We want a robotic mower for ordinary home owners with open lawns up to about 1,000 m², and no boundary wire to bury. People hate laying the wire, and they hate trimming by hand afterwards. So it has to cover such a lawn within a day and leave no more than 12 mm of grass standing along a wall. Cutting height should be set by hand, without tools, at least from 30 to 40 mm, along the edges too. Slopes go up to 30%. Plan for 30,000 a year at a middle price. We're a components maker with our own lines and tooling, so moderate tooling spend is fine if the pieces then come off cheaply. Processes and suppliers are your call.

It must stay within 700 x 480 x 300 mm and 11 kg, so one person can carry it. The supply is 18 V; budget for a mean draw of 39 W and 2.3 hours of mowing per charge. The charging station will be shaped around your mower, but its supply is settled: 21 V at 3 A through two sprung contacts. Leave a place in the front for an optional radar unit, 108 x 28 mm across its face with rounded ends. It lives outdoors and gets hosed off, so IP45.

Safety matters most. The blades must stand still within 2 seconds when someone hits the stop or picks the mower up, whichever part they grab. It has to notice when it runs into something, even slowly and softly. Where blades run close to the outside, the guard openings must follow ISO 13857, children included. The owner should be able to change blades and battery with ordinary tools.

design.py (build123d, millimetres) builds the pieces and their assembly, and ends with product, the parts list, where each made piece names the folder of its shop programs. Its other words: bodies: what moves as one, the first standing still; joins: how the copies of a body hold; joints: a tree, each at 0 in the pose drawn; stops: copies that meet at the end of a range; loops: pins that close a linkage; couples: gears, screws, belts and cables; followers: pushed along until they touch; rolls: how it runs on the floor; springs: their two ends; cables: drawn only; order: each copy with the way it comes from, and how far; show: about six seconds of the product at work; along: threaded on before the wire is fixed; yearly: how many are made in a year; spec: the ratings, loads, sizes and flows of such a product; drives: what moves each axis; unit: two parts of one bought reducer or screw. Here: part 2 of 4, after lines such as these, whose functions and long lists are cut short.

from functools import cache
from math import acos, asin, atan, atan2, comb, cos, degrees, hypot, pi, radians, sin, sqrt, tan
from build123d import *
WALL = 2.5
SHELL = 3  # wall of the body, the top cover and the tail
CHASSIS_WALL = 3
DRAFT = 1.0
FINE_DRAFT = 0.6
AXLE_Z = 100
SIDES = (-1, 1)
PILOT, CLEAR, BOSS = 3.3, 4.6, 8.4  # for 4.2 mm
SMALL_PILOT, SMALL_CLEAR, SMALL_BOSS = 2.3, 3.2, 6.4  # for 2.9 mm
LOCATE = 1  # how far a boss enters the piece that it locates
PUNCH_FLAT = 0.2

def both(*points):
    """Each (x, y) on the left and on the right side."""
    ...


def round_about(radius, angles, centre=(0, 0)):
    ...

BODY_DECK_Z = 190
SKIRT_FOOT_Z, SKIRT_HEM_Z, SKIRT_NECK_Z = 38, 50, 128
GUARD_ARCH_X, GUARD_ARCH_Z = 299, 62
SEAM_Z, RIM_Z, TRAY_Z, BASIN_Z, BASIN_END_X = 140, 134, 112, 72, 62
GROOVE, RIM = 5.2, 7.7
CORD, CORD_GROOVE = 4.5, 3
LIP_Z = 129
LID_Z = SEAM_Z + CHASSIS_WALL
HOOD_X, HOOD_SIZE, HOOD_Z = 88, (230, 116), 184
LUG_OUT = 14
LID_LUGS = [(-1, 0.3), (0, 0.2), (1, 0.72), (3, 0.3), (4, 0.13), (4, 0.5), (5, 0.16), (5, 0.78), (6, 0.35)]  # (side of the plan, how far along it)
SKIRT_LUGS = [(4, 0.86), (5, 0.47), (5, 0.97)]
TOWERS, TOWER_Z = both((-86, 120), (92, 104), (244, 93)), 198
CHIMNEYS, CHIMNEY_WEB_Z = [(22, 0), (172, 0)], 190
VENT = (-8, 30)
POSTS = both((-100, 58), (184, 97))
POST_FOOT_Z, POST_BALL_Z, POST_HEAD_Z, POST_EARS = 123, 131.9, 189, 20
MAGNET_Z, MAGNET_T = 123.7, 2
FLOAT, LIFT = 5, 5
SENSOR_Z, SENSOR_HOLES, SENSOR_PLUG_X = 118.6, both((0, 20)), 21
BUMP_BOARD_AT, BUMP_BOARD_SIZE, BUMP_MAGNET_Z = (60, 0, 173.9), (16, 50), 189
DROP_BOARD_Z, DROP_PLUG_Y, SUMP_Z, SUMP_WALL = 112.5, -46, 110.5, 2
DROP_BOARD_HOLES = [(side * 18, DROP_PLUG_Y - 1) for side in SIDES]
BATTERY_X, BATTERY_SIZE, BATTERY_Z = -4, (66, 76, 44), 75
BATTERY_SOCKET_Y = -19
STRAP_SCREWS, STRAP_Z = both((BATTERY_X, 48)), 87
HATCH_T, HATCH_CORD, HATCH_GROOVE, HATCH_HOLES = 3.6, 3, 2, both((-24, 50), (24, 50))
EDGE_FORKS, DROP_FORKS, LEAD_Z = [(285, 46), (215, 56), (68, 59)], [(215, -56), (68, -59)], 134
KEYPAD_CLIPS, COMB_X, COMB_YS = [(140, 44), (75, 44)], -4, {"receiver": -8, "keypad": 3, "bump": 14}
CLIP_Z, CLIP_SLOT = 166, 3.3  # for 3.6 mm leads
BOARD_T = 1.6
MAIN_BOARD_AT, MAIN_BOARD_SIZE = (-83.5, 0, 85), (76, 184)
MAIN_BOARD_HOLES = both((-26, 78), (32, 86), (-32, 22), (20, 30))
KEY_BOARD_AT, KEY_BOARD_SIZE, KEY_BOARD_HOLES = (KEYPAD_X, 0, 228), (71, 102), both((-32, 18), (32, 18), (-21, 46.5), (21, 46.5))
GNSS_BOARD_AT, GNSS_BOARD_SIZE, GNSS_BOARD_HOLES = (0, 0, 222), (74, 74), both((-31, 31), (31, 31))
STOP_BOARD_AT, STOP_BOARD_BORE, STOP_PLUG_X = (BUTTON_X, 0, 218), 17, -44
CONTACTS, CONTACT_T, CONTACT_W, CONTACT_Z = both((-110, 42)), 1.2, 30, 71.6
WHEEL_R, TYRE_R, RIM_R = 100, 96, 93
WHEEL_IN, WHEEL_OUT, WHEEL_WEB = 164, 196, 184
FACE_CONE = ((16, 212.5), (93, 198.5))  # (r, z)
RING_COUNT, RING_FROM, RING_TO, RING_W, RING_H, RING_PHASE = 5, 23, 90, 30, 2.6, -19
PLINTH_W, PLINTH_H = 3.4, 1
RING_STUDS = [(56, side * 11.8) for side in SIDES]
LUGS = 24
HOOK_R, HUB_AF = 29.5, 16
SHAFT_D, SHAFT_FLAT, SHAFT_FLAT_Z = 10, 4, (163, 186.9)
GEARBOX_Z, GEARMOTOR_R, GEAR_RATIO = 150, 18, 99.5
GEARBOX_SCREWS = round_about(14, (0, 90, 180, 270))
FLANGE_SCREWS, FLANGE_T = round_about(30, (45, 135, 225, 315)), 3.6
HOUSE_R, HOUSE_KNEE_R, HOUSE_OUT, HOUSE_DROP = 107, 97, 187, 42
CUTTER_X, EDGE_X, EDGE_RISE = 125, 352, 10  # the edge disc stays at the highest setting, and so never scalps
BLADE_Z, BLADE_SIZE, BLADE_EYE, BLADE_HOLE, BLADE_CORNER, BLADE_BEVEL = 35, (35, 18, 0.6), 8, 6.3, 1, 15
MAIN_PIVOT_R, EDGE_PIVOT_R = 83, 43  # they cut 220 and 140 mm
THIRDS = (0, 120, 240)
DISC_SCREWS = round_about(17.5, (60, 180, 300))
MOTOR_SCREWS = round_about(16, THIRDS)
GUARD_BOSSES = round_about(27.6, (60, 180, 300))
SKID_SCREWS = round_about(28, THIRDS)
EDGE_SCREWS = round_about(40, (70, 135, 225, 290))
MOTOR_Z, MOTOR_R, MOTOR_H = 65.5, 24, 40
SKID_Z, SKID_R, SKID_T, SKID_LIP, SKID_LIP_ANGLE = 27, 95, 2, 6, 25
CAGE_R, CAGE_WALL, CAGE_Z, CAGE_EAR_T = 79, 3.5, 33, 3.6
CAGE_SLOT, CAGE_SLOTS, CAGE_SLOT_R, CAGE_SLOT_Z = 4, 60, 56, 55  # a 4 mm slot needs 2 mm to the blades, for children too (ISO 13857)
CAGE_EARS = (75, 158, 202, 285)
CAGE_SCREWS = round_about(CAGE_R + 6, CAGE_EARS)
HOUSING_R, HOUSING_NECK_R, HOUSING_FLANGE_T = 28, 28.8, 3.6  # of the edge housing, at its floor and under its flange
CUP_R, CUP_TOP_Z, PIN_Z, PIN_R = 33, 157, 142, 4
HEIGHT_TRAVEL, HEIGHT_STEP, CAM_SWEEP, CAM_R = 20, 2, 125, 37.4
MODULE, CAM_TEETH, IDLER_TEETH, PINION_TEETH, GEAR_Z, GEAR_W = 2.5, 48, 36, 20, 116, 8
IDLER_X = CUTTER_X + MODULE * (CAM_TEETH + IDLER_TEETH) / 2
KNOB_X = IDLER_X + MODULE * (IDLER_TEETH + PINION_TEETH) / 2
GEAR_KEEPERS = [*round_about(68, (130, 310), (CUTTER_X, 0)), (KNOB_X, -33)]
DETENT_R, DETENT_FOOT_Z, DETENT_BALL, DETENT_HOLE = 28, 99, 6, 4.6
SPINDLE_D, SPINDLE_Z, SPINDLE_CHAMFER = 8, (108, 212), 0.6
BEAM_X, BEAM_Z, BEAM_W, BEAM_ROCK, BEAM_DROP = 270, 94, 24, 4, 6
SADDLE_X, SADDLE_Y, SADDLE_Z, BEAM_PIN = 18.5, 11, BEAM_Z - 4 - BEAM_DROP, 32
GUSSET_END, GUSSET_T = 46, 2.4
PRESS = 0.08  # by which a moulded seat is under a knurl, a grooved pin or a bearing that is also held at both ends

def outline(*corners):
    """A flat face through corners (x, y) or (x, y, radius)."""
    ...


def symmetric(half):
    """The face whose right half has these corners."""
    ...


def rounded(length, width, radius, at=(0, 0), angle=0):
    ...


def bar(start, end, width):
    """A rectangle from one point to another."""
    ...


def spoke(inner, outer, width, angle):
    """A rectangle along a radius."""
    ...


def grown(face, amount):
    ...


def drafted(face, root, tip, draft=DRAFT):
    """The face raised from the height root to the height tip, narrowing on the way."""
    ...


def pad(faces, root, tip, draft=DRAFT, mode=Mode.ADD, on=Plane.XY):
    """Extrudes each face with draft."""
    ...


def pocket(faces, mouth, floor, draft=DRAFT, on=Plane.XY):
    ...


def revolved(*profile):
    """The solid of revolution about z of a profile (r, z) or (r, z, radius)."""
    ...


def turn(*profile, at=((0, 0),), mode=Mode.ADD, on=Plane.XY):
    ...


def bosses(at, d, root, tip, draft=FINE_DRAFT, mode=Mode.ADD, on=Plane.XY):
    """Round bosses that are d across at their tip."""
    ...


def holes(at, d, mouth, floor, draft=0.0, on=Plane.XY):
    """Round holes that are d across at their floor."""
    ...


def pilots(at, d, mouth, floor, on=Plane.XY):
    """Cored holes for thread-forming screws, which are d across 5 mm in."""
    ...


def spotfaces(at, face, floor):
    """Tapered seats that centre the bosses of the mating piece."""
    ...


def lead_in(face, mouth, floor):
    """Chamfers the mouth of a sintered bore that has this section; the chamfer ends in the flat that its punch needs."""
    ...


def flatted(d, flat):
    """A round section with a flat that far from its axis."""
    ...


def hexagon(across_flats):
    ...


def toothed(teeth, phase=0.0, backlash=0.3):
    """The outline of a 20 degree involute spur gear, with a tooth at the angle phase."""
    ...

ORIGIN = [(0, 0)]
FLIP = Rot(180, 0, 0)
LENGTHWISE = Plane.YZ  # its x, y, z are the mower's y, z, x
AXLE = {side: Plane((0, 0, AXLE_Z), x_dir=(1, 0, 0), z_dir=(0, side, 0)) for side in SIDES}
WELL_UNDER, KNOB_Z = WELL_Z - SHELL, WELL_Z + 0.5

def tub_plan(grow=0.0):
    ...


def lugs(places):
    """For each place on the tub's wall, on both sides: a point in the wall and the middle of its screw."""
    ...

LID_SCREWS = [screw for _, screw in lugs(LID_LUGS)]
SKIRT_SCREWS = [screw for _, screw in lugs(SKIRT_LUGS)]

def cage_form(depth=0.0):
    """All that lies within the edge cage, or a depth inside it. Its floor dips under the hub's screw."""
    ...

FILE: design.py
def make_edge_cage():
    """It shuts the edge disc in all round and below. Grass stands up through its slots; each bar is held at both ends"""
    seat = GUARD_ARCH_Z - CAGE_EAR_T
    slot = rounded(30, CAGE_SLOT, CAGE_SLOT / 2, (CAGE_SLOT_R + 15, 0))
    with BuildPart() as cage:
        add(cage_form())
        pad([rounded(20, 13, 6.5, at, a) for a in CAGE_EARS for at in round_about(CAGE_R + 2.5, [a])], GUARD_ARCH_Z, seat)
        add(cage_form(CAGE_WALL), mode=Mode.SUBTRACT)
        pocket([slot.rotate(Axis.Z, 360 * k / CAGE_SLOTS) for k in range(CAGE_SLOTS)], CAGE_Z, CAGE_SLOT_Z, FINE_DRAFT)
        holes(CAGE_SCREWS, CLEAR, GUARD_ARCH_Z, seat)
        spotfaces(CAGE_SCREWS, GUARD_ARCH_Z, GUARD_ARCH_Z - LOCATE)
    return cage.part


# ---------------------------------------------------------------- the sealed chassis
def tub_form(depth=0.0):
    """The tub under its rim: a basin for motors, battery and board, and a tray over the cutters. Or all that is a depth inside it."""
    with BuildPart() as form:
        pad(tub_plan(-depth), SEAM_Z, BASIN_Z + depth)
        fillet(form.faces().sort_by(Axis.Z)[0].edges(), 5 - depth)
        step = outline((BASIN_END_X - depth - 1, 60), (420, 60), (420, TRAY_Z + depth), (BASIN_END_X - depth + 1, TRAY_Z + depth, 2 + depth))
        pocket(step, -150, 150, 0, Plane.XZ)
    return form.part


BOARD_SCREWS = [(MAIN_BOARD_AT[0] + x, y) for x, y in MAIN_BOARD_HOLES]
EDGE_HOUSING_SCREWS = [(EDGE_X + x, y) for x, y in EDGE_SCREWS]
SADDLE_SCREWS = both(*[(BEAM_X + side * SADDLE_X, SADDLE_Y) for side in SIDES])
DROP_SCREWS = [(BEAM_X + x, y) for x, y in DROP_BOARD_HOLES]
HATCH_SCREWS = [(BATTERY_X + x, y) for x, y in HATCH_HOLES]
CONTACT_SEAT_Z = BASIN_Z + CHASSIS_WALL + 1
DETENT = (IDLER_X, DETENT_R)
GUIDE_FOOT_Z, GUIDE_TOP_Z, SEAT_HALF = 98, 158, 29
EDGE_SPIGOT_R = 27.8


def saddle_gussets():
    """Ribs from the saddles' bosses to the tray take the push of a castor that meets a stone."""
    reach = GUSSET_END - SADDLE_X
    with BuildPart() as gussets:
        pad([rounded(reach, GUSSET_T, 0.5, at) for at in both(*[(BEAM_X + side * (SADDLE_X + reach / 2), SADDLE_Y) for side in SIDES])], TRAY_Z + 1, SADDLE_Z, FINE_DRAFT)
        for side in SIDES:
            slope = [(SADDLE_X - 1, SADDLE_Z - 1), (SADDLE_X - 1, SADDLE_Z + 2), (SADDLE_X + BOSS / 2 + 1, SADDLE_Z + 2), (GUSSET_END + 1, TRAY_Z - 2), (GUSSET_END + 1, SADDLE_Z - 1)]
            pocket(outline(*[(BEAM_X + side * x, z) for x, z in slope]), -2 * SADDLE_Y, 2 * SADDLE_Y, 0, Plane.XZ)
    return gussets.part


def make_tub():
    basin, tray, cutter = BASIN_Z + CHASSIS_WALL, TRAY_Z + CHASSIS_WALL, [(CUTTER_X, 0)]
    with BuildPart() as tub:
        add(tub_form())
        # Rim with the gasket's groove, and lugs for the lid and the skirt
        pad(tub_plan(RIM), SEAM_Z, RIM_Z)
        pad([bar(foot, screw, 2.6) for foot, screw in lugs(LID_LUGS + SKIRT_LUGS)], SEAM_Z, SKIRT_NECK_Z + 2)
        bosses(LID_SCREWS, BOSS, SEAM_Z, SKIRT_NECK_Z)
        bosses(SKIRT_SCREWS, BOSS, SEAM_Z, SKIRT_NECK_Z - LOCATE)
        # Seats for the motor flanges
        for side in SIDES:
            bosses(ORIGIN, 48, 134, GEARBOX_Z, DRAFT, on=AXLE[side])
            bosses(FLANGE_SCREWS, BOSS - 0.4, 134, GEARBOX_Z, on=AXLE[side])
            pad(outline((side * 135, RIM_Z - 0.4), (side * 143.5, RIM_Z + 0.01), (side * 135, RIM_Z + 1)), -SEAT_HALF, SEAT_HALF, 0, on=LENGTHWISE)
        add(tub_form(CHASSIS_WALL), mode=Mode.SUBTRACT)
        for side in SIDES:
            holes(ORIGIN, 39.6, GEARBOX_Z, 128, FINE_DRAFT, AXLE[side])
            pilots(FLANGE_SCREWS, PILOT, GEARBOX_Z, 137, AXLE[side])
        add(drafted(tub_plan(GROOVE), SEAM_Z - CORD_GROOVE, SEAM_Z + 1, 0) - drafted(tub_plan(), SEAM_Z - CORD_GROOVE, SEAM_Z + 1, 0), mode=Mode.SUBTRACT)
        pilots(LID_SCREWS + SKIRT_SCREWS, PILOT, SEAM_Z, SKIRT_NECK_Z - LOCATE)
        # Basin: bosses for board, battery strap and hatch, the battery's opening between two ribs, cradles under the motors
        bosses(BOARD_SCREWS, SMALL_BOSS, basin - 1, MAIN_BOARD_AT[2])
        bosses(STRAP_SCREWS, BOSS, basin - 1, STRAP_Z)
        bosses(HATCH_SCREWS, BOSS, basin - 1, BASIN_Z + 13)
        pilots(HATCH_SCREWS, PILOT, BASIN_Z, BASIN_Z + 10.5)
        pad([rounded(2.4, 30, 0.5, (BATTERY_X + side * (BATTERY_SIZE[0] / 2 + 1.9), 0)) for side in SIDES], basin - 1, basin + 22, FINE_DRAFT)
        pocket(rounded(BATTERY_SIZE[0] + 1.2, BATTERY_SIZE[1] + 2, 1.5, (BATTERY_X, 0)), BASIN_Z - 1, basin + 1, 0)
        pad([rounded(14, 2.4, 0.5, (0, side * 76)) for side in SIDES], basin - 1, AXLE_Z - GEARMOTOR_R - 0.2)
        pilots(BOARD_SCREWS, SMALL_PILOT, MAIN_BOARD_AT[2], basin)
        pilots(STRAP_SCREWS, PILOT, STRAP_Z, basin)
        bosses(CONTACTS, 12, basin - 1, CONTACT_SEAT_Z)
        holes(CONTACTS, 4.2, CONTACT_SEAT_Z, BASIN_Z - 1)
        holes(CONTACTS, 8, BASIN_Z - 1, CONTACT_Z + CONTACT_T + 1.15)  # seat of a 4 x 1.5 O-ring
        pocket([rounded(30, CONTACT_W + 0.6, 1, (x - 7, y)) for x, y in CONTACTS], BASIN_Z - 1, CONTACT_Z + CONTACT_T, 0)
        # Slotted guide for the motor cup, with seats for the cam above and the bellows below
        turn((0, GUIDE_FOOT_Z), (36.2, GUIDE_FOOT_Z), (36.4, TRAY_Z), (46, TRAY_Z), (46, GEAR_Z), (44, GEAR_Z), (44, tray), (37, tray), (36.5, GUIDE_TOP_Z), (0, GUIDE_TOP_Z), at=cutter)
        holes(cutter, 2 * CUP_R + 0.5, GUIDE_TOP_Z, GUIDE_FOOT_Z, FINE_DRAFT)
        slot = outline((-PIN_R - 0.15, 126, 3), (PIN_R + 0.15, 126, 3), (PIN_R + 0.55, GUIDE_TOP_Z + 2), (-PIN_R - 0.55, GUIDE_TOP_Z + 2))
        pocket(slot.translate((CUTTER_X, 0)), -40, 40, 0, Plane.XZ)
        # Pins and wells of the height gears
        bosses(GEAR_KEEPERS, BOSS, tray - 1, GEAR_Z + GEAR_W + 0.4)
        turn((0, tray - 1), (8, tray - 1), (8, GEAR_Z), (4.5, GEAR_Z), (4.45, GEAR_Z + GEAR_W + 0.4), (0, GEAR_Z + GEAR_W + 0.4), at=[(IDLER_X, 0)])
        pilots([*GEAR_KEEPERS, (IDLER_X, 0)], PILOT, GEAR_Z + GEAR_W + 1, tray - 0.5)
        bosses([DETENT], 11.2, GEAR_Z - 0.5, DETENT_FOOT_Z - WALL)
        holes([DETENT], 6.2, GEAR_Z, DETENT_FOOT_Z, FINE_DRAFT)
        bosses([(KNOB_X, 0)], 13.4, GEAR_Z, SPINDLE_Z[0] - WALL - 0.5)
        holes([(KNOB_X, 0)], SPINDLE_D + 0.2, GEAR_Z, SPINDLE_Z[0] - 0.5, FINE_DRAFT)
        # Slotted saddles, in which the castor beam's pin drops when the tail is lifted
        bosses(SADDLE_SCREWS, BOSS, TRAY_Z + 1, SADDLE_Z)
        add(saddle_gussets())
        pad([rounded(3, 2 * SADDLE_Y, 0.5, (BEAM_X + side * (BEAM_W / 2 + 2), 0)) for side in SIDES], TRAY_Z + 1, SADDLE_Z + 0.5, FINE_DRAFT)
        seat = outline((-4.3, SADDLE_Z - 1), (4.3, SADDLE_Z - 1), (4.1, BEAM_Z + 4, 4), (-4.1, BEAM_Z + 4, 4))
        pocket(seat, BEAM_X - SADDLE_X, BEAM_X + SADDLE_X, 0, LENGTHWISE)
        pilots(SADDLE_SCREWS, PILOT, SADDLE_Z, TRAY_Z)
        # A sump under the gears takes the board that senses this drop
        pad(drop_board_plan(1 + SUMP_WALL).translate((BEAM_X, 0)), TRAY_Z + 1, SUMP_Z - SUMP_WALL)
        pocket(drop_board_plan(1).translate((BEAM_X, 0)), tray + 1, SUMP_Z)
        bosses(DROP_SCREWS, SMALL_BOSS, DROP_BOARD_Z, DROP_BOARD_Z - 9.5)
        pilots(DROP_SCREWS, SMALL_PILOT, DROP_BOARD_Z, DROP_BOARD_Z - 7.5)
        bosses([(BEAM_X, 5)], 2.4, SUMP_Z - 1, DROP_BOARD_Z)
        # Blind bosses and pilot bore for the edge motor, and forks that keep the leads off the gears
        bosses(EDGE_HOUSING_SCREWS, BOSS, tray - 1, TRAY_Z + 13)
        pilots(EDGE_HOUSING_SCREWS, PILOT, TRAY_Z, TRAY_Z + 10.5)
        holes([(EDGE_X, 0)], 2 * EDGE_SPIGOT_R + 0.3, tray + 1, TRAY_Z - 1)
        for x, y in EDGE_FORKS + DROP_FORKS:
            pad(rounded(2.4, 11, 0.5, (x, y)), tray - 1, SEAM_Z - 1, FINE_DRAFT)
            pocket(outline((y - 2.35, LEAD_Z - 2.4, 2), (y + 2.35, LEAD_Z - 2.4, 2), (y + 2.5, SEAM_Z), (y - 2.5, SEAM_Z)), x - 2, x + 2, 0, LENGTHWISE)
    return tub.part


def cord(plan, d):
    """Round sponge cord along a face's edge; each groove squeezes it by a third."""
    line = plan.outer_wire()
    with BuildPart() as gasket:
        with BuildSketch(Plane(line @ 0, z_dir=line % 0)):
            Circle(d / 2)
        sweep(path=line, is_frenet=False)
    return gasket.part


def make_lid_gasket():
    return cord(tub_plan(GROOVE / 2), CORD)


def lead_clips(x, ys):
    """A rib under the lid's hood, with a slot at each y into which a lead is pressed."""
    foot, half = CLIP_Z - 4, CLIP_SLOT / 2
    pad(rounded(2.4, max(ys) - min(ys) + 9, 0.5, (x, (max(ys) + min(ys)) / 2)), HOOD_Z - 2, foot, FINE_DRAFT)
    right = [(half + 1, foot - 0.5), (half + 0.03, foot + 1), (half - 0.03, CLIP_Z + 2, 1.4)]
    slot = outline(*right, *[(-p[0], *p[1:]) for p in right[::-1]])
    pocket([slot.translate((y, 0)) for y in ys], x - 2, x + 2, 0, LENGTHWISE)


def make_lid():
    hood, knob = rounded(*HOOD_SIZE, 40, (HOOD_X, 0)), [(KNOB_X, 0)]
    ears = [(x + side * POST_EARS, y) for x, y in POSTS for side in SIDES]
    sensor_bosses = [(x, y + dy) for x, y in POSTS[:2] for _, dy in SENSOR_HOLES]
    bump_bosses = [(BUMP_BOARD_AT[0] + x, y) for x, y in SENSOR_HOLES]
    with BuildPart() as lid:
        with BuildSketch(Plane.XY.offset(SEAM_Z)):
            add(tub_plan(RIM))
            for foot, screw in lugs(LID_LUGS):
                add(rounded(LUG_OUT + 14, 12, 6, ((foot[0] + screw[0]) / 2, (foot[1] + screw[1]) / 2), degrees(atan2(screw[1] - foot[1], screw[0] - foot[0]))))
            for x, y in TOWERS:
                add(rounded(26, 60, 13, (x, y - 17 * y / abs(y))))
            for x, y in POSTS[2:]:
                add(rounded(54, 60, 16, (x, y - 12 * y / abs(y))))
        extrude(amount=CHASSIS_WALL)
        pad(hood, LID_Z - 1, HOOD_Z, 3)
        fillet(lid.faces().sort_by(Axis.Z)[-1].edges(), 7)
        # A lip inside the tub's wall locates the lid and keeps it flat on the gasket between the screws
        add(drafted(tub_plan(-3.5), SEAM_Z + 1, LIP_Z, FINE_DRAFT) - drafted(tub_plan(-6), LIP_Z - 1, SEAM_Z + 2, FINE_DRAFT))
        # Towers carry the top cover; chimneys hold the sockets for its leads, and take the knob's spindle up through it
        turn((0, LID_Z - 1), (10, LID_Z - 1), (7.3, TOWER_Z), (0, TOWER_Z), at=TOWERS)
        pad([bar((x, y), (x, y * 0.64), 2.4) for x, y in TOWERS], LID_Z - 1, LID_Z + 9)
        bosses(CHIMNEYS, 30.6, HOOD_Z - 1, WELL_UNDER, DRAFT)
        turn((0, LID_Z - 1), (11, LID_Z - 1), (8, WELL_UNDER), (0, WELL_UNDER), at=knob)
        add(drafted(grown(hood, -CHASSIS_WALL), SEAM_Z, HOOD_Z - CHASSIS_WALL, 3), mode=Mode.SUBTRACT)
        turn((0, SEAM_Z), (7.5, SEAM_Z), (4.6, TOWER_Z - 4.5), (CLEAR / 2, TOWER_Z - 4.5), (CLEAR / 2, TOWER_Z - 1.5), (4.4, TOWER_Z - 1.5), (4.8, TOWER_Z), (0, TOWER_Z), at=TOWERS, mode=Mode.SUBTRACT)
        holes(CHIMNEYS, 23.4, HOOD_Z - 4, CHIMNEY_WEB_Z - WALL, DRAFT)
        pocket([tail_section(kind).translate(at) for kind, at in zip(CHIMNEY_SOCKETS.values(), CHIMNEYS)], CHIMNEY_WEB_Z + 1, CHIMNEY_WEB_Z - WALL - 1, 0)
        turn((0, CHIMNEY_WEB_Z), (11.35, CHIMNEY_WEB_Z), (11.5, WELL_UNDER - 3), (12.8, WELL_UNDER - 3), (12.85, WELL_UNDER), (0, WELL_UNDER), at=CHIMNEYS, mode=Mode.SUBTRACT)
        turn((0, SEAM_Z), (8.5, SEAM_Z), (5.6, 195), (4.15, 196), (4.15, WELL_UNDER - 3), (5.6, WELL_UNDER - 3), (5.65, WELL_UNDER), (0, WELL_UNDER), at=knob, mode=Mode.SUBTRACT)
        holes([VENT], 12, HOOD_Z + 1, HOOD_Z - 4)
        # Two ribs keep the motor cup in its guide when the mower is turned over
        pad([rounded(2.4, 12, 0.5, (CUTTER_X, side * (CUP_R - 4))) for side in SIDES], HOOD_Z - 2, CUP_TOP_Z + HEIGHT_TRAVEL / 2 + 1)
        bosses(bump_bosses, SMALL_BOSS, HOOD_Z - 2, BUMP_BOARD_AT[2] + BOARD_T)
        pilots(bump_bosses, SMALL_PILOT, BUMP_BOARD_AT[2] + BOARD_T, HOOD_Z - 1.6)
        # Clips take the keypad's lead past the cam, and a comb keeps the slack of all three leads in front of the height gears
        for x, y in KEYPAD_CLIPS:
            lead_clips(x, [y])
        lead_clips(COMB_X, COMB_YS.values())
        # Closed wells for the posts' plungers, with the lift sensors' bosses under the front pair
        bosses(POSTS, 29.6, SEAM_Z + 1, POST_FOOT_Z - WALL)
        bosses(ears, SMALL_BOSS, SEAM_Z + 1, SEAM_Z - 7)
        bosses(sensor_bosses, SMALL_BOSS, SEAM_Z + 1, SENSOR_Z)
        holes(POSTS, 24.6, LID_Z, POST_FOOT_Z, FINE_DRAFT)
        holes(POSTS, 28.8, LID_Z, LID_Z - 1.15)  # seat of a 25 x 1.5 O-ring
        bosses(POSTS, 8, POST_FOOT_Z - 1, MAGNET_Z - 0.1)  # it takes a push on the body off the magnet's bead
        pilots(ears, SMALL_PILOT, LID_Z, SEAM_Z - 4.5)
        pilots(sensor_bosses, SMALL_PILOT, SENSOR_Z, SEAM_Z)
        holes(LID_SCREWS, CLEAR, LID_Z, SEAM_Z)
    return lid.part


def make_battery():
    """Five 21700 cells with their protection board and thermistor. The plug in its top mates as it is pushed in."""
    (length, width, high, _), top = CONNECTORS["Battery"], BATTERY_SIZE[2]
    with BuildPart() as battery:
        Box(*BATTERY_SIZE, align=(Align.CENTER, Align.CENTER, Align.MIN))
        fillet(battery.edges().filter_by(Axis.Y), 9)
        pocket(rounded(width + 3, length + 3, 1, (0, BATTERY_SOCKET_Y)), top, top - high - 0.3, 5)
        pad(plug_section("Battery", 0), high + 0.3, 1.8, 0, on=Plane(Pos(0, BATTERY_SOCKET_Y, top) * FLIP))
    return battery.part


STRAP_HIGH, STRAP_HALF = BATTERY_Z + BATTERY_SIZE[2] - STRAP_Z, BATTERY_SIZE[1] / 2 + 1


def strap_arch():
    """The room under the battery strap."""
    return Plane.XZ.location * drafted(outline((-STRAP_HALF - 0.6, 0), (STRAP_HALF + 0.6, 0), (STRAP_HALF, STRAP_HIGH, 0.9), (-STRAP_HALF, STRAP_HIGH, 0.9)), -50, 50, 0)


def make_battery_strap():
    """The hatch's pad presses the battery up into it; z = 0 is the underside of its feet, and x runs across the mower."""
    high, half = STRAP_HIGH, STRAP_HALF
    right = [(half + 15, 0), (half + 15, WALL), (half + 3.1, WALL, 1), (half + WALL, high + WALL, 3.4)]
    with BuildPart() as strap:
        pad(outline(*right, *[(-p[0], *p[1:]) for p in right[::-1]]), -16, 16, 0, on=Plane.XZ)
        add(strap_arch(), mode=Mode.SUBTRACT)
        with BuildSketch(Plane.XY):
            Rectangle(200, 32)
        extrude(amount=high + 5, taper=DRAFT, mode=Mode.INTERSECT)
        holes([(y, 0) for _, y in STRAP_SCREWS], CLEAR, WALL + 1, -1)
        pocket(tail_section("Battery").rotate(Axis.Z, 90).translate((BATTERY_SOCKET_Y, 0)), high + WALL + 1, high - 1, 0)
    return strap.part


def hatch_plan(grow=0.0):
    """The middle of the hatch's gasket, or a line outside it."""
    return rounded(BATTERY_SIZE[0] + 10 + 2 * grow, BATTERY_SIZE[1] + 10 + 2 * grow, 7 + grow)


def make_battery_hatch():
    """Four screws under the mower let the battery out; z = 0 is the face that lies on the tub."""
    length, width, deep = 86, 114, HATCH_T + 5
    with BuildPart() as hatch:
        pad(rounded(length, width, 10), 0, -deep)
        pocket(rounded(length - 5, width - 5, 7.5), -deep, -HATCH_T)
        pad([rounded(2.2, width - 3, 0.5, (x, 0)) for x in (-14, 0, 14)], 1 - HATCH_T, 0.5 - deep)
        add(drafted(hatch_plan(1.9), -HATCH_GROOVE, 1, 0) - drafted(hatch_plan(-HATCH_CORD / 2), -HATCH_GROOVE, 1, 0), mode=Mode.SUBTRACT)
        holes(HATCH_HOLES, CLEAR, 0, -HATCH_T, DRAFT)
    return hatch.part


def make_hatch_gasket():
    return cord(hatch_plan(), HATCH_CORD)


def make_battery_pad():
    """Foam, squeezed from 4 to 3 mm."""
    with BuildPart() as foam:
        Box(40, 50, 4, align=(Align.CENTER, Align.CENTER, Align.MIN))
    return foam.part


CONTACT_FOOT, CONTACT_BEND, CONTACT_DROP, CONTACT_CORNERS, CONTACT_HOLE = (7, 19), 4, 18, (2, 4), 4


def make_charging_contact():
    """Its blade ends above the nose's edge, behind which the station's springs rise to it; the origin is its stud's axis on the foot's underside."""
    back, front = CONTACT_FOOT
    with BuildPart() as contact:
        section = outline((back, 0), (back, CONTACT_T), (-front - CONTACT_T, CONTACT_T, CONTACT_BEND + CONTACT_T), (-front - CONTACT_T, -CONTACT_DROP), (-front, -CONTACT_DROP), (-front, 0, CONTACT_BEND))
        pad(section, -CONTACT_W / 2, CONTACT_W / 2, 0, on=Plane.XZ)
        fillet(contact.edges().filter_by(Axis.X).group_by(Axis.Z)[0], CONTACT_CORNERS[1])
        fillet(contact.edges().filter_by(Axis.Z).group_by(Axis.X)[-1], CONTACT_CORNERS[0])
        holes(ORIGIN, CONTACT_HOLE, 2, -1)
    return contact.part


def make_vent():
    with BuildPart() as vent:
        turn((0, 5), (8.5, 5, 1.5), (8.5, 0), (6, 0), (6, -CHASSIS_WALL), (6.35, -CHASSIS_WALL), (5.5, -7), (4.9, -7), (4.9, 2), (0, 2))
    return vent.part


# ---------------------------------------------------------------- boards
def board(face, screws):
    with BuildPart() as result:
        pad(face, 0, BOARD_T, 0)
        holes(screws, SMALL_CLEAR, BOARD_T, 0)
    return result.part


def main_board_plan():
    x, y = MAIN_BOARD_SIZE[0] / 2, MAIN_BOARD_SIZE[1] / 2
    return symmetric([(-x, y, 14), (x, y, 2)])


def sensor_board_plan():
    return symmetric([(-7, 25, 2), (7, 25, 2), (7, 8, 2), (SENSOR_PLUG_X + 6, 8, 2)])


def stop_board_plan():
    return symmetric([(STOP_PLUG_X - 5, 9, 2), (-17, 9, 2), (-6, 25, 2), (6, 25, 2), (20, 7, 2)])


def drop_board_plan(grow=0.0):
    x, stem, end, neck, back = 22 + grow, 5.5 + grow, 7 + grow, DROP_PLUG_Y + 4 + grow, DROP_PLUG_Y - 6 - grow
    return outline((-x, back, 2 + grow), (x, back, 2 + grow), (x, neck, 2 + grow), (stem, neck, 4 - grow), (stem, end, 2 + grow), (-stem, end, 2 + grow), (-stem, neck, 4 - grow), (-x, neck, 2 + grow))


def make_main_board():
    return board(main_board_plan(), MAIN_BOARD_HOLES)


def make_keypad_board():
    return board(rounded(*KEY_BOARD_SIZE, 3), KEY_BOARD_HOLES)


def make_receiver_board():
    return board(rounded(*GNSS_BOARD_SIZE, 4), GNSS_BOARD_HOLES)


def make_sensor_board():
    return board(sensor_board_plan(), SENSOR_HOLES)


def make_stop_board():
    with BuildPart() as result:
        add(board(stop_board_plan(), SENSOR_HOLES))
        holes(ORIGIN, STOP_BOARD_BORE, BOARD_T, 0)
    return result.part


def make_drop_board():
    return board(drop_board_plan(), DROP_BOARD_HOLES)


def make_bump_board():
    return board(rounded(*BUMP_BOARD_SIZE, 2), SENSOR_HOLES)


def make_antenna():
    """Stacked ceramic patch for two bands, on the can that shields its filters and amplifier."""
    with BuildPart() as antenna:
        pad(rounded(36, 36, 1), 0, 4, 0)
        pad(rounded(40, 40, 3), 4, 9, 0)
        pad(rounded(28, 28, 3), 9, 13, 0)
    return antenna.part


# Connectors: length, width and height of the socket, and how far the plug stands out of it
CONNECTORS = {"Motor": (15.6, 7.4, 9.9, 8), "Battery": (12.6, 7.4, 9.9, 8), "Power": (9.6, 7.4, 9.9, 8),
              "Keypad": (10, 5, 6.6, 2.5), "Signal": (14, 5, 6.6, 2.5), "Link": (10, 4.6, 6.6, 2.5), "Sensor": (8, 5, 6.6, 2.5)}
PANEL_TAIL = 5.5  # how far a panel socket reaches behind its seat
# Sockets on each board: kind, x, y; they lie along y
MAIN_SOCKETS = {"main disc": ("Motor", 29, -71), "left wheel": ("Motor", 29, -50), "right wheel": ("Motor", 29, 50), "edge disc": ("Motor", 29, 71),
                "battery": ("Battery", 29, -19), "charger": ("Power", 29, 19), "keypad": ("Keypad", 31, 0), "receiver": ("Signal", -19, 0),
                "left lift": ("Sensor", -32, -35), "right lift": ("Sensor", -32, 35), "drop": ("Sensor", 32, -34), "bump": ("Link", 32, 34)}
KEY_SOCKETS = {"main": ("Keypad", 22, 0), "stop": ("Link", 22, -24)}
GNSS_SOCKET = ("Signal", CHIMNEYS[0][0], 0)
STOP_SOCKET, DROP_SOCKET, BUMP_SOCKET = ("Link", STOP_PLUG_X, 0), ("Sensor", 0, DROP_PLUG_Y), ("Link", 0, 9)
CHIMNEY_SOCKETS = {"front chimney": "Signal", "rear chimney": "Keypad"}


def plug_section(kind, play):
    """The plug's section, with one corner cut off as the key."""
    length, width = CONNECTORS[kind][:2]
    x, y = width / 2 - 1 + play, length / 2 - 1 + play
    return outline((-x, -y), (x, -y), (x, y - 1.2), (x - 1.2, y), (-x, y))

@cache
def make_socket(kind):
    length, width, high, _ = CONNECTORS[kind]
    with BuildPart() as socket:
        Box(width, length, high, align=(Align.CENTER, Align.CENTER, Align.MIN))
        pocket(plug_section(kind, 0), high, 1.5, 0)
    return socket.part


def tail_section(kind):
    """The part of a panel socket that passes through its wall."""
    length, width = CONNECTORS[kind][:2]
    return rounded(width - 1.4, length - 1.4, 0.5)


@cache
def make_panel_socket(kind):
    """Crimped on a lead, it snaps into a 2.5 mm wall, whose face is z = 0."""
    length, width = CONNECTORS[kind][:2]
    end = length / 2 - 0.7
    with BuildPart() as socket:
        add(make_socket(kind))
        pad(tail_section(kind), 0, -PANEL_TAIL, 0)
        pad(outline((-end - 0.35, -WALL), (end + 0.35, -WALL), (end, -PANEL_TAIL), (-end, -PANEL_TAIL)), -1, 1, 0, on=LENGTHWISE)
    return socket.part


@cache
def make_plug(kind):
    length, width, high, out = CONNECTORS[kind]
    with BuildPart() as plug:
        pad(plug_section(kind, 0.02), 1.6, high, 0)
        pad(rounded(width - 0.4, length - 0.4, 0.5), high, high + out, 0)
    return plug.part


# ---------------------------------------------------------------- posts of the floating body
def make_plunger():
    """It slides in the lid's well; the post's lower ball sits on a washer over the magnet, which snaps in behind a bead."""
    foot, ball, socket = POST_FOOT_Z, POST_BALL_Z, POST_BALL_D / 2 + 0.12
    with BuildPart() as plunger:
        turn((0, foot), (12, foot), (12, foot + 3), (7.7, foot + 3), (7.25, foot + 28.5), (6.8, foot + 29), (0, foot + 29))
        turn((0, foot), (6.05, foot), (5.7, MAGNET_Z - 0.3), (5.7, MAGNET_Z - 0.2), (6.03, MAGNET_Z + 0.15), (6.01, MAGNET_Z + MAGNET_T), (socket, ball), (0, ball), mode=Mode.SUBTRACT)
        with Locations((0, 0, ball)):
            Sphere(socket, arc_size1=0, mode=Mode.SUBTRACT, align=(Align.CENTER, Align.CENTER, Align.MIN))
        turn((0, ball), (4.6, ball), (4.6, ball + 4), (5.1, foot + 29), (0, foot + 29), mode=Mode.SUBTRACT)
    return plunger.part


POST_D, POST_BALL_D, POST_HEAD_D, POST_FLAT, POST_FILLET = 5, 11.6, 9, 5.3, 1.5


def make_post():
    """A link with a ball at each end; z = 0 is the middle of the lower one."""
    length = POST_HEAD_Z - POST_BALL_Z
    with BuildPart() as post:
        with BuildSketch(Plane.XZ) as section:
            Circle(POST_BALL_D / 2)
            with Locations((0, length)):
                Circle(POST_HEAD_D / 2)
            Rectangle(POST_D, length, align=(Align.CENTER, Align.MIN))
            fillet([v for v in section.vertices() if abs(abs(v.X) - POST_D / 2) < 1e-3], POST_FILLET)
            with Locations((0, -POST_FLAT)):
                Rectangle(POST_BALL_D, 2, align=(Align.CENTER, Align.MAX), mode=Mode.SUBTRACT)
            split(bisect_by=Plane.YZ)
        revolve(axis=Axis.Z)
        # Both balls are cored from the sides
        for side in SIDES:
            for z, d in ((0, POST_BALL_D), (length, POST_HEAD_D)):
                turn((0, 1), (d / 2 - 3, 1, 0.6), (d / 2 - 2.8, d / 2), (0, d / 2), mode=Mode.SUBTRACT, on=Plane((0, 0, z), z_dir=(0, side, 0)))
    return post.part


def make_post_cap():
    """It guides the plunger, seats its spring and stops its lift; z = 0 is the top of the lid."""
    stop = POST_FOOT_Z + 3 + LIFT - LID_Z
    with BuildPart() as cap:
        pad(rounded(2 * POST_EARS + 10, 31, 15.5), 0, 3, 0)
        turn((0, 2), (10.6, 2), (10.5, 9.4), (10, 10), (0, 10))
        turn((10.6, 1), (12.35, 1), (12.15, stop), (10.75, stop))
        holes(ORIGIN, 15.3, 0, 10, FINE_DRAFT)
        holes([(side * POST_EARS, 0) for side in SIDES], SMALL_CLEAR, 3, 0)
    return cap.part


def folds(centre_line, wall):
    """The section of a bellows: a wall of even thickness along a zigzag with rounded turns."""
    with BuildLine() as line:
        FilletPolyline(centre_line, radius=wall * 1.1)
    return Face(line.wire().offset_2d(wall / 2, kind=Kind.ARC))


def make_post_boot():
    """It seals the post, and its folds bend to spring it back upright; z = 0 is the top of the flange of the post's cap."""
    with BuildPart() as boot:
        with BuildSketch(Plane.XZ):
            add(folds([(11.3, 5), (11.3, 8), (14.4, 11.5), (9.8, 15.5), (13.2, 19.5), (8, 23.5), (10.4, 27), (4.6, 31)], 1.2))
            add(outline((10, 0), (12.8, 0), (12.8, 6.5), (10, 6.5)))
            add(outline((2.3, 29.5), (6.8, 29.5), (6.4, 34), (2.3, 34)))
        revolve(axis=Axis.Z)
    return boot.part


def make_post_socket():
    """A grommet of 80 Shore A in the body's deck that snaps over the post's head; z = 0 is the middle of that ball."""
    top, under = BODY_DECK_Z - POST_HEAD_Z, BODY_DECK_Z - SHELL - POST_HEAD_Z
    with BuildPart() as socket:
        turn((0, 6.6), (4.6, 6.6, 3), (6.8, top + 2.2), (11, top + 1.4), (11, top), (9, top), (9, under), (12, under), (12, under - 2), (4.4, under - 2), (3.7, under - 1), (0, under - 1))
        Sphere(POST_HEAD_D / 2 + 0.05, mode=Mode.SUBTRACT)
    return socket.part


# ---------------------------------------------------------------- the drive wheels
def make_gearmotor_case():
    """Brushless motor with Hall sensors and a three-stage planetary gearbox, 36 mm"""
    r, face = GEARMOTOR_R, GEARBOX_Z
    with BuildPart() as case:
        turn((0, 56), (r - 1, 56), (r, 57), (r, 101), (r - 0.8, 102), (r, 103), (r, face), (7.95, face), (7.95, face + 2), (0, face + 2))
        turn((0, 58), (2.03, 58), (2.03, 63.9), (9.5, 63.9), (9.5, 96.1), (2.03, 96.1), (2.03, 103), (14, 103), (14, 140.1), (5.03, 140.1), (5.03, face + 2), (0, face + 2), mode=Mode.SUBTRACT)
        holes(GEARBOX_SCREWS, 3, face, face - 8)
    return case.part


def make_gearmotor_rotor():
    with BuildPart() as rotor:
        turn((0, 58.2), (2, 58.2), (2, 64), (9, 64), (9, 96), (2, 96), (2, 104), (3.5, 104), (3.5, 111.9), (0, 111.9))
    return rotor.part


def make_gearmotor_output():
    """Planet carriers and the flatted output shaft, on whose shoulder the M6 nut draws its washer"""
    with BuildPart() as output:
        turn((0, 112), (13.5, 112), (13.5, 140), (SHAFT_D / 2, 140), (SHAFT_D / 2, SHAFT_FLAT_Z[0]), (0, SHAFT_FLAT_Z[0]))
        pad(flatted(SHAFT_D, SHAFT_FLAT), *SHAFT_FLAT_Z, 0)
        chamfer(output.faces().sort_by(Axis.Z)[-1].edges(), 0.5)
        turn((0, WHEEL_WEB), (3, WHEEL_WEB), (3, 197.5), (2.5, 198), (0, 198))
    return output.part


def make_motor_flange():
    """It carries the gearbox, closes the tub's side and holds the shaft seal"""
    face = GEARBOX_Z
    with BuildPart() as flange:
        pad(rounded(53, 53, 5.5), face, face + FLANGE_T)
        turn((0, face + 3), (10.7, face + 3), (10.5, face + 9.5), (0, face + 9.5))
        bosses(FLANGE_SCREWS, 8.4, face + FLANGE_T - 1, face + FLANGE_T + WALL)  # they take the screws' clamp past the wheel house
        turn((18.2, face + 1), (19.9, face + 1), (19.85, face - 2.2), (19.4, face - 3), (18.4, face - 3))
        turn((0, face), (8.3, face), (8.02, face + 0.5), (7.95, face + 7), (5.6, face + 7), (5.6, face + 10), (0, face + 10), mode=Mode.SUBTRACT)
        turn((20.7, face), (23.4, face), (23.4, face + 1.5), (20.7, face + 1.5), mode=Mode.SUBTRACT)
        holes(GEARBOX_SCREWS, 3.2, face, face + 4, DRAFT)
        holes(GEARBOX_SCREWS, 5.6, face, face + 0.78)  # seats of 3 x 1 O-rings
        holes(FLANGE_SCREWS, CLEAR, face, face + FLANGE_T + WALL, DRAFT)
    return flange.part


def house_form(depth=0.0):
    """All that lies within the wheel house's back, or within a depth under it."""
    back = GEARBOX_Z + FLANGE_T + depth
    return revolved((0, back), (HOUSE_KNEE_R - 0.3 * depth, back, 12 - depth), (HOUSE_R - depth, 160 + 0.55 * depth, 5 - depth), (HOUSE_R + 0.5 - depth, HOUSE_OUT), (0, HOUSE_OUT))


def make_wheel_house():
    """It lines the wheel arch and keeps the wheel's dirt off the chassis; -y is down."""
    back = GEARBOX_Z + FLANGE_T
    with BuildPart() as house:
        add(house_form())
        add(house_form(WALL), mode=Mode.SUBTRACT)
        split(bisect_by=Plane((0, -HOUSE_DROP, back), z_dir=(0, 1, -0.05)))
        holes(ORIGIN, 38, back + WALL, back)
        holes(FLANGE_SCREWS, 9, back + WALL, back)
    return house.part


def make_shaft_seal():
    with BuildPart() as seal:
        turn((5, 0.6), (5, 1.6), (6, 3), (6, 4), (8, 4), (8, 0), (7.1, 0), (7.1, 2.6), (6.6, 2.6), (5.9, 0.6))
    return seal.part


HUB_R, HUB_COLLAR_Z = 14, 166


def hub_hexagon(play=0.0):
    return hexagon(HUB_AF + play).rotate(Axis.Z, 30)


def shaft_bore():
    return flatted(SHAFT_D + 0.1, SHAFT_FLAT + 0.05)


def make_wheel_hub():
    """Flatted inside for the shaft and hexagonal outside for the wheel"""
    with BuildPart() as hub:
        bosses(ORIGIN, 2 * HUB_R, SHAFT_FLAT_Z[0], HUB_COLLAR_Z, 0)
        pad(hub_hexagon(), HUB_COLLAR_Z, WHEEL_WEB, 0)
        pocket(shaft_bore(), SHAFT_FLAT_Z[0], WHEEL_WEB, 0)
        lead_in(shaft_bore(), SHAFT_FLAT_Z[0], SHAFT_FLAT_Z[0] + 0.4)
    return hub.part


RING_ANGLES = [360 * k / RING_COUNT for k in range(RING_COUNT)]
RIM_BACK = [(RIM_R - 0.5, WHEEL_IN), (RIM_R, WHEEL_WEB + 1.5), (RIM_R - 0.3, WHEEL_OUT)]


def make_wheel():
    web = WHEEL_WEB
    with BuildPart() as wheel:
        turn(*RIM_BACK, (89.8, WHEEL_OUT), (89.6, web + 3), (0, web + 3), (0, HUB_COLLAR_Z + 0.2), (11.9, HUB_COLLAR_Z + 0.2), (12.2, web), (89.5, web), (89.9, WHEEL_IN))
        pad([spoke(11, 90.5, 2.3, a) for a in range(18, 360, 36)], web + 1, web - 14, FINE_DRAFT)
        pocket(hub_hexagon(0.5), HUB_COLLAR_Z, web, FINE_DRAFT)
        pocket(hub_hexagon(2.2), HUB_COLLAR_Z, HUB_COLLAR_Z + 1, 45)
        holes(ORIGIN, SHAFT_D + 0.4, web - 1, web + 4)
        pocket([spoke(HOOK_R - 5, HOOK_R + 0.2, 9, a) for a in RING_ANGLES], web - 1, web + 4, 0)
    return wheel.part


def make_tread():
    """Moulded over the wheel's rim, with two staggered rows of lugs."""
    middle = (WHEEL_IN + WHEEL_OUT) / 2
    with BuildPart() as tread:
        turn(*RIM_BACK, (TYRE_R - 0.5, WHEEL_OUT), (TYRE_R, middle), (TYRE_R - 0.5, WHEEL_IN))
        lug = outline((TYRE_R - 2, -4), (WHEEL_R, -2.8, 0.8), (WHEEL_R, 2.8, 0.8), (TYRE_R - 2, 4))
        for shift, tip in ((0, WHEEL_OUT - 3), (0.5, WHEEL_IN + 3)):
            pad([lug.rotate(Axis.Z, 360 * (k + shift) / LUGS) for k in range(LUGS)], middle, tip)
    return tread.part


def face_height(r):
    (r0, z0), (r1, z1) = FACE_CONE
    return z0 + (z1 - z0) * (r - r0) / (r1 - r0)


def face_cone(depth=0.0):
    """All that lies under the wheel face's cone, or under a depth below it."""
    return revolved((0, 150), (140, 150), (140, face_height(140) - depth), (FACE_CONE[0][0], FACE_CONE[0][1] - depth), (0, FACE_CONE[0][1] - depth))


def hook_windows():
    """The openings over the hooks' barbs, which slope by 30 degrees so that the face can be prised off; the rings cover them"""
    ramp = Plane((HOOK_R + 0.2, 0, WHEEL_WEB - 0.1), z_dir=(tan(radians(30)), 0, 1))
    window = drafted(spoke(HOOK_R - 0.35, HOOK_R + 3.4, 9.6, 0), 216, WHEEL_WEB - 4, FINE_DRAFT).split(ramp)
    return [window.rotate(Axis.Z, a) for a in RING_ANGLES]


def ring_seat():
    """The plane that touches the face's cone under a ring, and the ring's length along it."""
    slope = atan((FACE_CONE[0][1] - FACE_CONE[1][1]) / (FACE_CONE[1][0] - FACE_CONE[0][0]))
    middle = (RING_FROM + RING_TO) / 2
    return Plane((middle, 0, face_height(middle)), x_dir=(cos(slope), 0, -sin(slope)), z_dir=(sin(slope), 0, cos(slope))), (RING_TO - RING_FROM) / cos(slope)


def ring_plinths():
    """A raised border round each ring."""
    on, length = ring_seat()
    with BuildPart() as plinth:
        pad(rounded(length + 2 * PLINTH_W + 2.5, RING_W + 2 * PLINTH_W + 2.5, RING_W), -2, PLINTH_H, 35, on=on)
        pocket(rounded(length + 2.6, RING_W + 2.6, RING_W), PLINTH_H, -2, 13, on)
    return [plinth.part.rotate(Axis.Z, a) for a in RING_ANGLES]


def make_wheel_face():
    centre, edge = FACE_CONE
    groove = [(r, face_height(r) - deep) for r, deep in ((76.5, 0), (78.5, 0.7), (80, 0))]
    with BuildPart() as face:
        turn((0, centre[1]), (*centre, 30), *groove, edge, (TYRE_R - 0.6, WHEEL_OUT + 1.3), (TYRE_R - 0.6, WHEEL_OUT), (89.6, WHEEL_OUT), (89.5, WHEEL_OUT - 3), (87.6, WHEEL_OUT - 3), (87.4, face_height(87.4) - WALL), (centre[0], centre[1] - WALL), (0, centre[1] - WALL))
        add(ring_plinths())
        # Five hooks catch behind the wheel's web
        pad([spoke(HOOK_R - 2.4, HOOK_R + 1.2, 7.8, a) for a in RING_ANGLES], face_height(HOOK_R) - 1.5, WHEEL_WEB - 4.5, FINE_DRAFT)
        turn((HOOK_R - 0.6, WHEEL_WEB - 5), (HOOK_R + 4, WHEEL_WEB - 5), (HOOK_R + 4, WHEEL_WEB - 0.2), (HOOK_R + 1.4, WHEEL_WEB - 0.2), mode=Mode.SUBTRACT)
        add(hook_windows(), mode=Mode.SUBTRACT)
        holes([tuple(Vector(p).rotate(Axis.Z, a))[:2] for a in RING_ANGLES for p in RING_STUDS], 2.6, 215, 195)
    return face.part


def make_wheel_ring():
    """An oblong ring that lies on the face's cone."""
    on, length = ring_seat()
    with BuildPart() as ring:
        pad(rounded(length + 1.5, RING_W + 1.5, RING_W), -2, RING_H, 20, on=on)
        pocket(rounded(length - 16, RING_W - 10.5, RING_W, (3.6, 0)), RING_H, -2, 20, on)
        fillet(ring.faces().sort_by(Axis(on.origin, on.z_dir))[-1].edges(), 1.4)
        add(face_cone(), mode=Mode.SUBTRACT)
        bosses(RING_STUDS, 2.4, face_height(RING_STUDS[0][0]) + 1, face_height(RING_STUDS[0][0]) - 2.5)
    return ring.part


# ---------------------------------------------------------------- the cutters
HUB_TOP_Z, HUB_FLANGE_Z, HUB_SPIGOT_R, HUB_FLANGE_R = 59, 46, 9, 22.5
SKID_BEARING_Z, SKID_BEARING_W, SKID_BORE_R, SKID_SEAT_R = 32, 7, 7.5, 12


def make_cutter_stator():
    """Brushless motor with Hall sensors and two sealed ball bearings; three M4 holes in its face."""
    top = MOTOR_Z + MOTOR_H
    with BuildPart() as stator:
        turn((0, MOTOR_Z - 2), (9, MOTOR_Z - 2), (9, MOTOR_Z), (MOTOR_R, MOTOR_Z), (MOTOR_R, top - 3, 2), (12, top - 3), (11, top), (0, top))
        turn((0, MOTOR_Z - 2), (5.03, MOTOR_Z - 2), (5.03, MOTOR_Z + 8.9), (12.5, MOTOR_Z + 8.9), (12.5, top - 8.9), (4.03, top - 8.9), (4.03, top - 1.5), (0, top - 1.5), mode=Mode.SUBTRACT)
        holes(MOTOR_SCREWS, 4, MOTOR_Z, MOTOR_Z + 9)
    return stator.part


def make_cutter_rotor():
    top = MOTOR_Z + MOTOR_H
    with BuildPart() as rotor:
        turn((0, HUB_TOP_Z), (5, HUB_TOP_Z), (5, MOTOR_Z + 9), (12, MOTOR_Z + 9), (12, top - 9), (4, top - 9), (4, top - 2), (0, top - 2))
        pad(flatted(8, 3.5), HUB_TOP_Z, SKID_BEARING_Z + 1, 0)
        turn((3.2, SKID_BEARING_Z + 1), (4.2, SKID_BEARING_Z + 1), (4.2, SKID_BEARING_Z + 2), mode=Mode.SUBTRACT)
        holes(ORIGIN, 5, SKID_BEARING_Z, SKID_BEARING_Z + 14)
    return rotor.part


HUB_PROFILE = [(SKID_BORE_R, SKID_BEARING_Z), (SKID_BORE_R, SKID_BEARING_Z + SKID_BEARING_W), (HUB_SPIGOT_R, SKID_BEARING_Z + SKID_BEARING_W), (HUB_SPIGOT_R, HUB_FLANGE_Z),
               (HUB_FLANGE_R, HUB_FLANGE_Z), (HUB_FLANGE_R, HUB_FLANGE_Z + 6), (8, HUB_FLANGE_Z + 6), (8, HUB_TOP_Z)]


def hub_bore():
    return flatted(8.06, 3.53)


def make_cutter_hub():
    """The shaft's flat drives it either way, so its screw bears no torque; its spigot centres the disc and takes a 3802 bearing."""
    seat, foot = HUB_PROFILE[0]
    with BuildPart() as hub:
        turn((0, foot), (seat - 0.5, foot), (seat - PUNCH_FLAT, foot + 0.4), (seat, foot + 0.4), *HUB_PROFILE[1:], (0, HUB_TOP_Z))
        pocket(hub_bore(), SKID_BEARING_Z, HUB_TOP_Z, 0)
        lead_in(hub_bore(), HUB_TOP_Z, HUB_TOP_Z - 0.5)
        holes(DISC_SCREWS, 4, HUB_FLANGE_Z, HUB_FLANGE_Z + 6)
    return hub.part


def disc(pivot_r, thick=3):
    """A dished disc with three bosses for the blades' inserts."""
    seat, rim, bore = BLADE_Z + 1, pivot_r + 10, HUB_SPIGOT_R + 0.1
    web, pivots = seat + 1, round_about(pivot_r, THIRDS)
    with BuildPart() as result:
        turn((bore, HUB_FLANGE_Z - 3), (24, HUB_FLANGE_Z - 3), (33, web), (rim, web), (rim - 0.2, web + 6), (rim - 2.4, web + 6), (rim - 2.6, web + thick), (34, web + thick), (25, HUB_FLANGE_Z), (bore, HUB_FLANGE_Z))
        if pivot_r > 60:
            pad([spoke(32, rim - 1.5, 2.2, a) for a in range(30, 360, 60)], web + thick - 0.5, web + 5.6)
            # Windows between the ribs make it light enough to stop in time
            for d, r, first in ((48, 62, 60), (38, 55, 0)):
                holes(round_about(r, range(first, 360, 120)), d, web + 4, web - 1, DRAFT)
        turn((0, seat), (4.8, seat), (5, web + 0.5), (5, web + 3), (4.9, seat + 9), (0, seat + 9), at=pivots)
        holes(pivots, 5, seat, seat + 9)
        holes(DISC_SCREWS, 4.5, HUB_FLANGE_Z, HUB_FLANGE_Z - 3)
    return result.part


def make_main_disc():
    return disc(MAIN_PIVOT_R, 2)


def make_edge_disc():
    return disc(EDGE_PIVOT_R)


def make_blade():
    """Both long edges are ground, for either way of turning; the origin is the eye on the underside."""
    length, width, thick = BLADE_SIZE
    land = thick / tan(radians(BLADE_BEVEL))
    with BuildPart() as blade:
        pad(rounded(length, width, BLADE_CORNER, (length / 2 - BLADE_EYE, 0)), 0, thick, 0)
        for side in SIDES:
            pocket(outline((side * width / 2, 0), (side * width / 2, thick), (side * (width / 2 - land), thick)), -BLADE_EYE, length, 0, LENGTHWISE)
        holes(ORIGIN, BLADE_HOLE, thick, 0)
    return blade.part


def make_blade_screw():
    """M4 shoulder screw; z = 0 is the face that the blade lies on, the thread points to +z."""
    with BuildPart() as screw:
        turn((0, -2.2), (4.2, -2.2), (5, -1.2), (5, 0), (3, 0), (3, 1), (2, 1), (2, 7.6), (1.6, 8), (0, 8))
        pocket(hexagon(2.5), -2.2, -0.4, 0)
    return screw.part


SKID_HOLES = {20: ORIGIN, 12: round_about(MAIN_PIVOT_R, THIRDS), SMALL_CLEAR: SKID_SCREWS}


def skid_face(rise, rim=SKID_R):
    """The skid plate's underside or top face (r, z), from the axis over the bend to its rim."""
    slope, knee = radians(SKID_LIP_ANGLE), SKID_R - SKID_LIP
    corner = knee - rise * tan(slope / 2)
    return [(0, rise), (corner, rise, 8 - rise), (rim, rise + (rim - corner) * tan(slope))]


def make_skid_plate():
    """It turns freely, 3.8 mm under the blade screws, which three holes reach; its lip rides up on the ground."""
    with BuildPart() as plate:
        turn(*skid_face(0), *skid_face(SKID_T)[::-1])
        for d, places in SKID_HOLES.items():
            holes(places, d, 2 * SKID_T, -1)
    return plate.part


def make_skid_hub():
    foot, top, seat = SKID_Z + SKID_T, SKID_BEARING_Z + SKID_BEARING_W, SKID_SEAT_R - PRESS / 2
    with BuildPart() as hub:
        turn((12.7, foot), (33, foot), (33, foot + WALL), (14.8, foot + WALL), (14.5, top + 1.4), (10.9, top + 1.4), (10.9, top), (seat, top), (seat, SKID_BEARING_Z))
        pad([spoke(14, 27 if a in THIRDS else 31, 2, a) for a in range(0, 360, 60)], foot + 1, foot + 6.5)
        bosses(SKID_SCREWS, SMALL_BOSS, foot + 1, foot + 7)
        pilots(SKID_SCREWS, SMALL_PILOT, foot, foot + 7)
    return hub.part


def make_skid_spacer():
    """The plate clamps the bearing's outer ring through it."""
    with BuildPart() as spacer:
        turn((10.7, SKID_Z + SKID_T), (11.9, SKID_Z + SKID_T), (11.9, SKID_BEARING_Z), (10.7, SKID_BEARING_Z))
    return spacer.part


def motor_seat():
    """Cuts the pilot bore and screw holes of a cutter motor in a 3 mm floor, and the groove of an O-ring that goes round them all."""
    holes(ORIGIN, 18.2, MOTOR_Z + 1, MOTOR_Z - 4)
    holes(MOTOR_SCREWS, 4.5, MOTOR_Z + 1, MOTOR_Z - 4)
    turn((19.7, MOTOR_Z + 1), (22.4, MOTOR_Z + 1), (22.4, MOTOR_Z - 1.5), (19.7, MOTOR_Z - 1.5), mode=Mode.SUBTRACT)


CUP_FOOT_Z = MOTOR_Z - 3
GUARD_PILOT_Z = CUP_FOOT_Z + 8
BELLOWS_Z, FOLD_R = (CUP_FOOT_Z + 2, TRAY_Z - 1), 52
CUP_CUFF_R, GUIDE_CUFF_R = CUP_R + 2.4, 38.8  # outside
CUP_PINS = {side: Plane((0, 0, PIN_Z), z_dir=(0, side, 0)) for side in SIDES}


def make_motor_cup():
    """It slides in the tub's guide; two pins key it in the slots and hang it on the cam."""
    with BuildPart() as cup:
        turn((0, CUP_FOOT_Z), (CUP_R - 1, CUP_FOOT_Z), (CUP_R, CUP_FOOT_Z + 1), (CUP_R, CUP_TOP_Z), (0, CUP_TOP_Z))
        add(Pos(0, 0, BELLOWS_Z[0]) * make_ring(2 * CUP_R - 2, 2 * CUP_R + 2, 6), mode=Mode.SUBTRACT)
        for side in SIDES:
            turn((0, CUP_R - 2), (PIN_R, CUP_R - 2), (PIN_R, CUP_R + 8.5), (PIN_R - 0.5, CUP_R + 9), (0, CUP_R + 9), on=CUP_PINS[side])
            holes(ORIGIN, 3.4, CUP_R + 9, CUP_R, on=CUP_PINS[side])
        holes(ORIGIN, 2 * CUP_R - 6.4, CUP_TOP_Z, MOTOR_Z, FINE_DRAFT)
        # Blind bosses for the disc guard, which comes off without opening the seal
        bosses(GUARD_BOSSES, SMALL_BOSS, MOTOR_Z - 1, GUARD_PILOT_Z + 2)
        pilots(GUARD_BOSSES, SMALL_PILOT, CUP_FOOT_Z, GUARD_PILOT_Z)
        motor_seat()
    return cup.part


HOOD_PROFILE = [(45, CUP_FOOT_Z), (66, CUP_FOOT_Z - 11.5), (115.5, CUP_FOOT_Z - 11.5, 6), (118, CUP_FOOT_Z - 21)]


def make_disc_guard():
    """A hood over the main disc, open at the front for the grass and the battery; its collar makes a labyrinth round the hub."""
    top = CUP_FOOT_Z
    with BuildPart() as guard:
        turn((9.2, top), *HOOD_PROFILE, (115.6, top - 21), (113.5, top - 14, 3.5), (65.4, top - 14), (44.4, top - WALL), (11.4, top - WALL), (11.2, top - 8.5), (9.4, top - 8.5))
        split(bisect_by=Plane((1 - SKID_R, 0, top - 11.5), z_dir=(1, 0, 0.03)))
        holes(MOTOR_SCREWS, 8, top + 1, top - 4)  # the motor screws' heads locate it
        holes(GUARD_BOSSES, SMALL_CLEAR, top + 1, top - 4)
        holes([(x - CUTTER_X, y) for x, y in TOWERS[2:4]], 7, top - 17, top - 11, DRAFT)  # for the driver of the cover's screws
    return guard.part


def make_bellows():
    """Ties clamp one cuff in the cup's groove and the other on the guide; its deep folds, of 60 Shore A, hold back a quarter of the cutter's weight."""
    low, high = BELLOWS_Z
    with BuildPart() as bellows:
        with BuildSketch(Plane.XZ):
            add(folds([(CUP_R + 1, low + 3), (CUP_R + 1.6, low + 8), (FOLD_R, low + 12), (38, low + 17), (FOLD_R, low + 22), (38, low + 27), (FOLD_R, low + 32), (37.8, low + 36.5), (37.3, high - 3)], 1))
            add(outline((CUP_R - 1.4, low), (CUP_CUFF_R, low), (CUP_CUFF_R, low + 6), (CUP_R - 1.4, low + 6)))
            add(outline((36, high - 8), (GUIDE_CUFF_R, high - 8), (GUIDE_CUFF_R, high), (36, high)))
        revolve(axis=Axis.Z)
    return bellows.part


def make_bellows_tie(cuff_r):
    with BuildPart() as tie:
        turn((cuff_r - 0.4, 0), (cuff_r + 0.8, 0), (cuff_r + 0.8, 4.8), (cuff_r - 0.4, 4.8))
        pad(rounded(5, 7, 1, (cuff_r + 2.7, 0)), -0.6, 5.4, 0)
    return tie.part


def make_edge_housing():
    """It carries the edge motor under the tail; drawn at the main cutter's height and set higher."""
    top = TRAY_Z - EDGE_RISE
    with BuildPart() as housing:
        turn((0, CUP_FOOT_Z - 8.5), (11.2, CUP_FOOT_Z - 8.5), (11.4, CUP_FOOT_Z), (HOUSING_R, CUP_FOOT_Z, 2), (HOUSING_NECK_R, top - HOUSING_FLANGE_T), (0, top - HOUSING_FLANGE_T))
        with BuildSketch(Plane.XY.offset(top)):
            Circle(34)
            for x, y in EDGE_SCREWS:
                add(rounded(21, 11, 5.5, (x * 0.875, y * 0.875), degrees(atan2(y, x))))
        extrude(amount=-HOUSING_FLANGE_T, taper=DRAFT)
        turn((0, top - 1), (EDGE_SPIGOT_R, top - 1), (EDGE_SPIGOT_R, top + 1.9), (EDGE_SPIGOT_R - 0.6, top + 2.5), (0, top + 2.5))  # pilot in the tub
        holes(ORIGIN, 50.8, top + 2.5, MOTOR_Z, DRAFT)
        holes(ORIGIN, 18.2, CUP_FOOT_Z - 9, CUP_FOOT_Z, DRAFT)
        motor_seat()
        turn((28.7, top + 1), (31.4, top + 1), (31.4, top - 1.5), (28.7, top - 1.5), mode=Mode.SUBTRACT)
        holes(EDGE_SCREWS, CLEAR, top + 1, top - 4)
    return housing.part


def gear(teeth, hub_r, phase):
    """A spur gear with a toothed rim on a web; z = 0 is its underside."""
    with BuildPart() as result:
        pad(toothed(teeth, phase), 0, GEAR_W, 0)
        turn((hub_r, GEAR_W + 1), (MODULE * (teeth / 2 - 1.25) - 2.2, GEAR_W + 1), (MODULE * (teeth / 2 - 1.25) - 2.4, 3), (hub_r + 0.2, 3), mode=Mode.SUBTRACT)
    return result.part
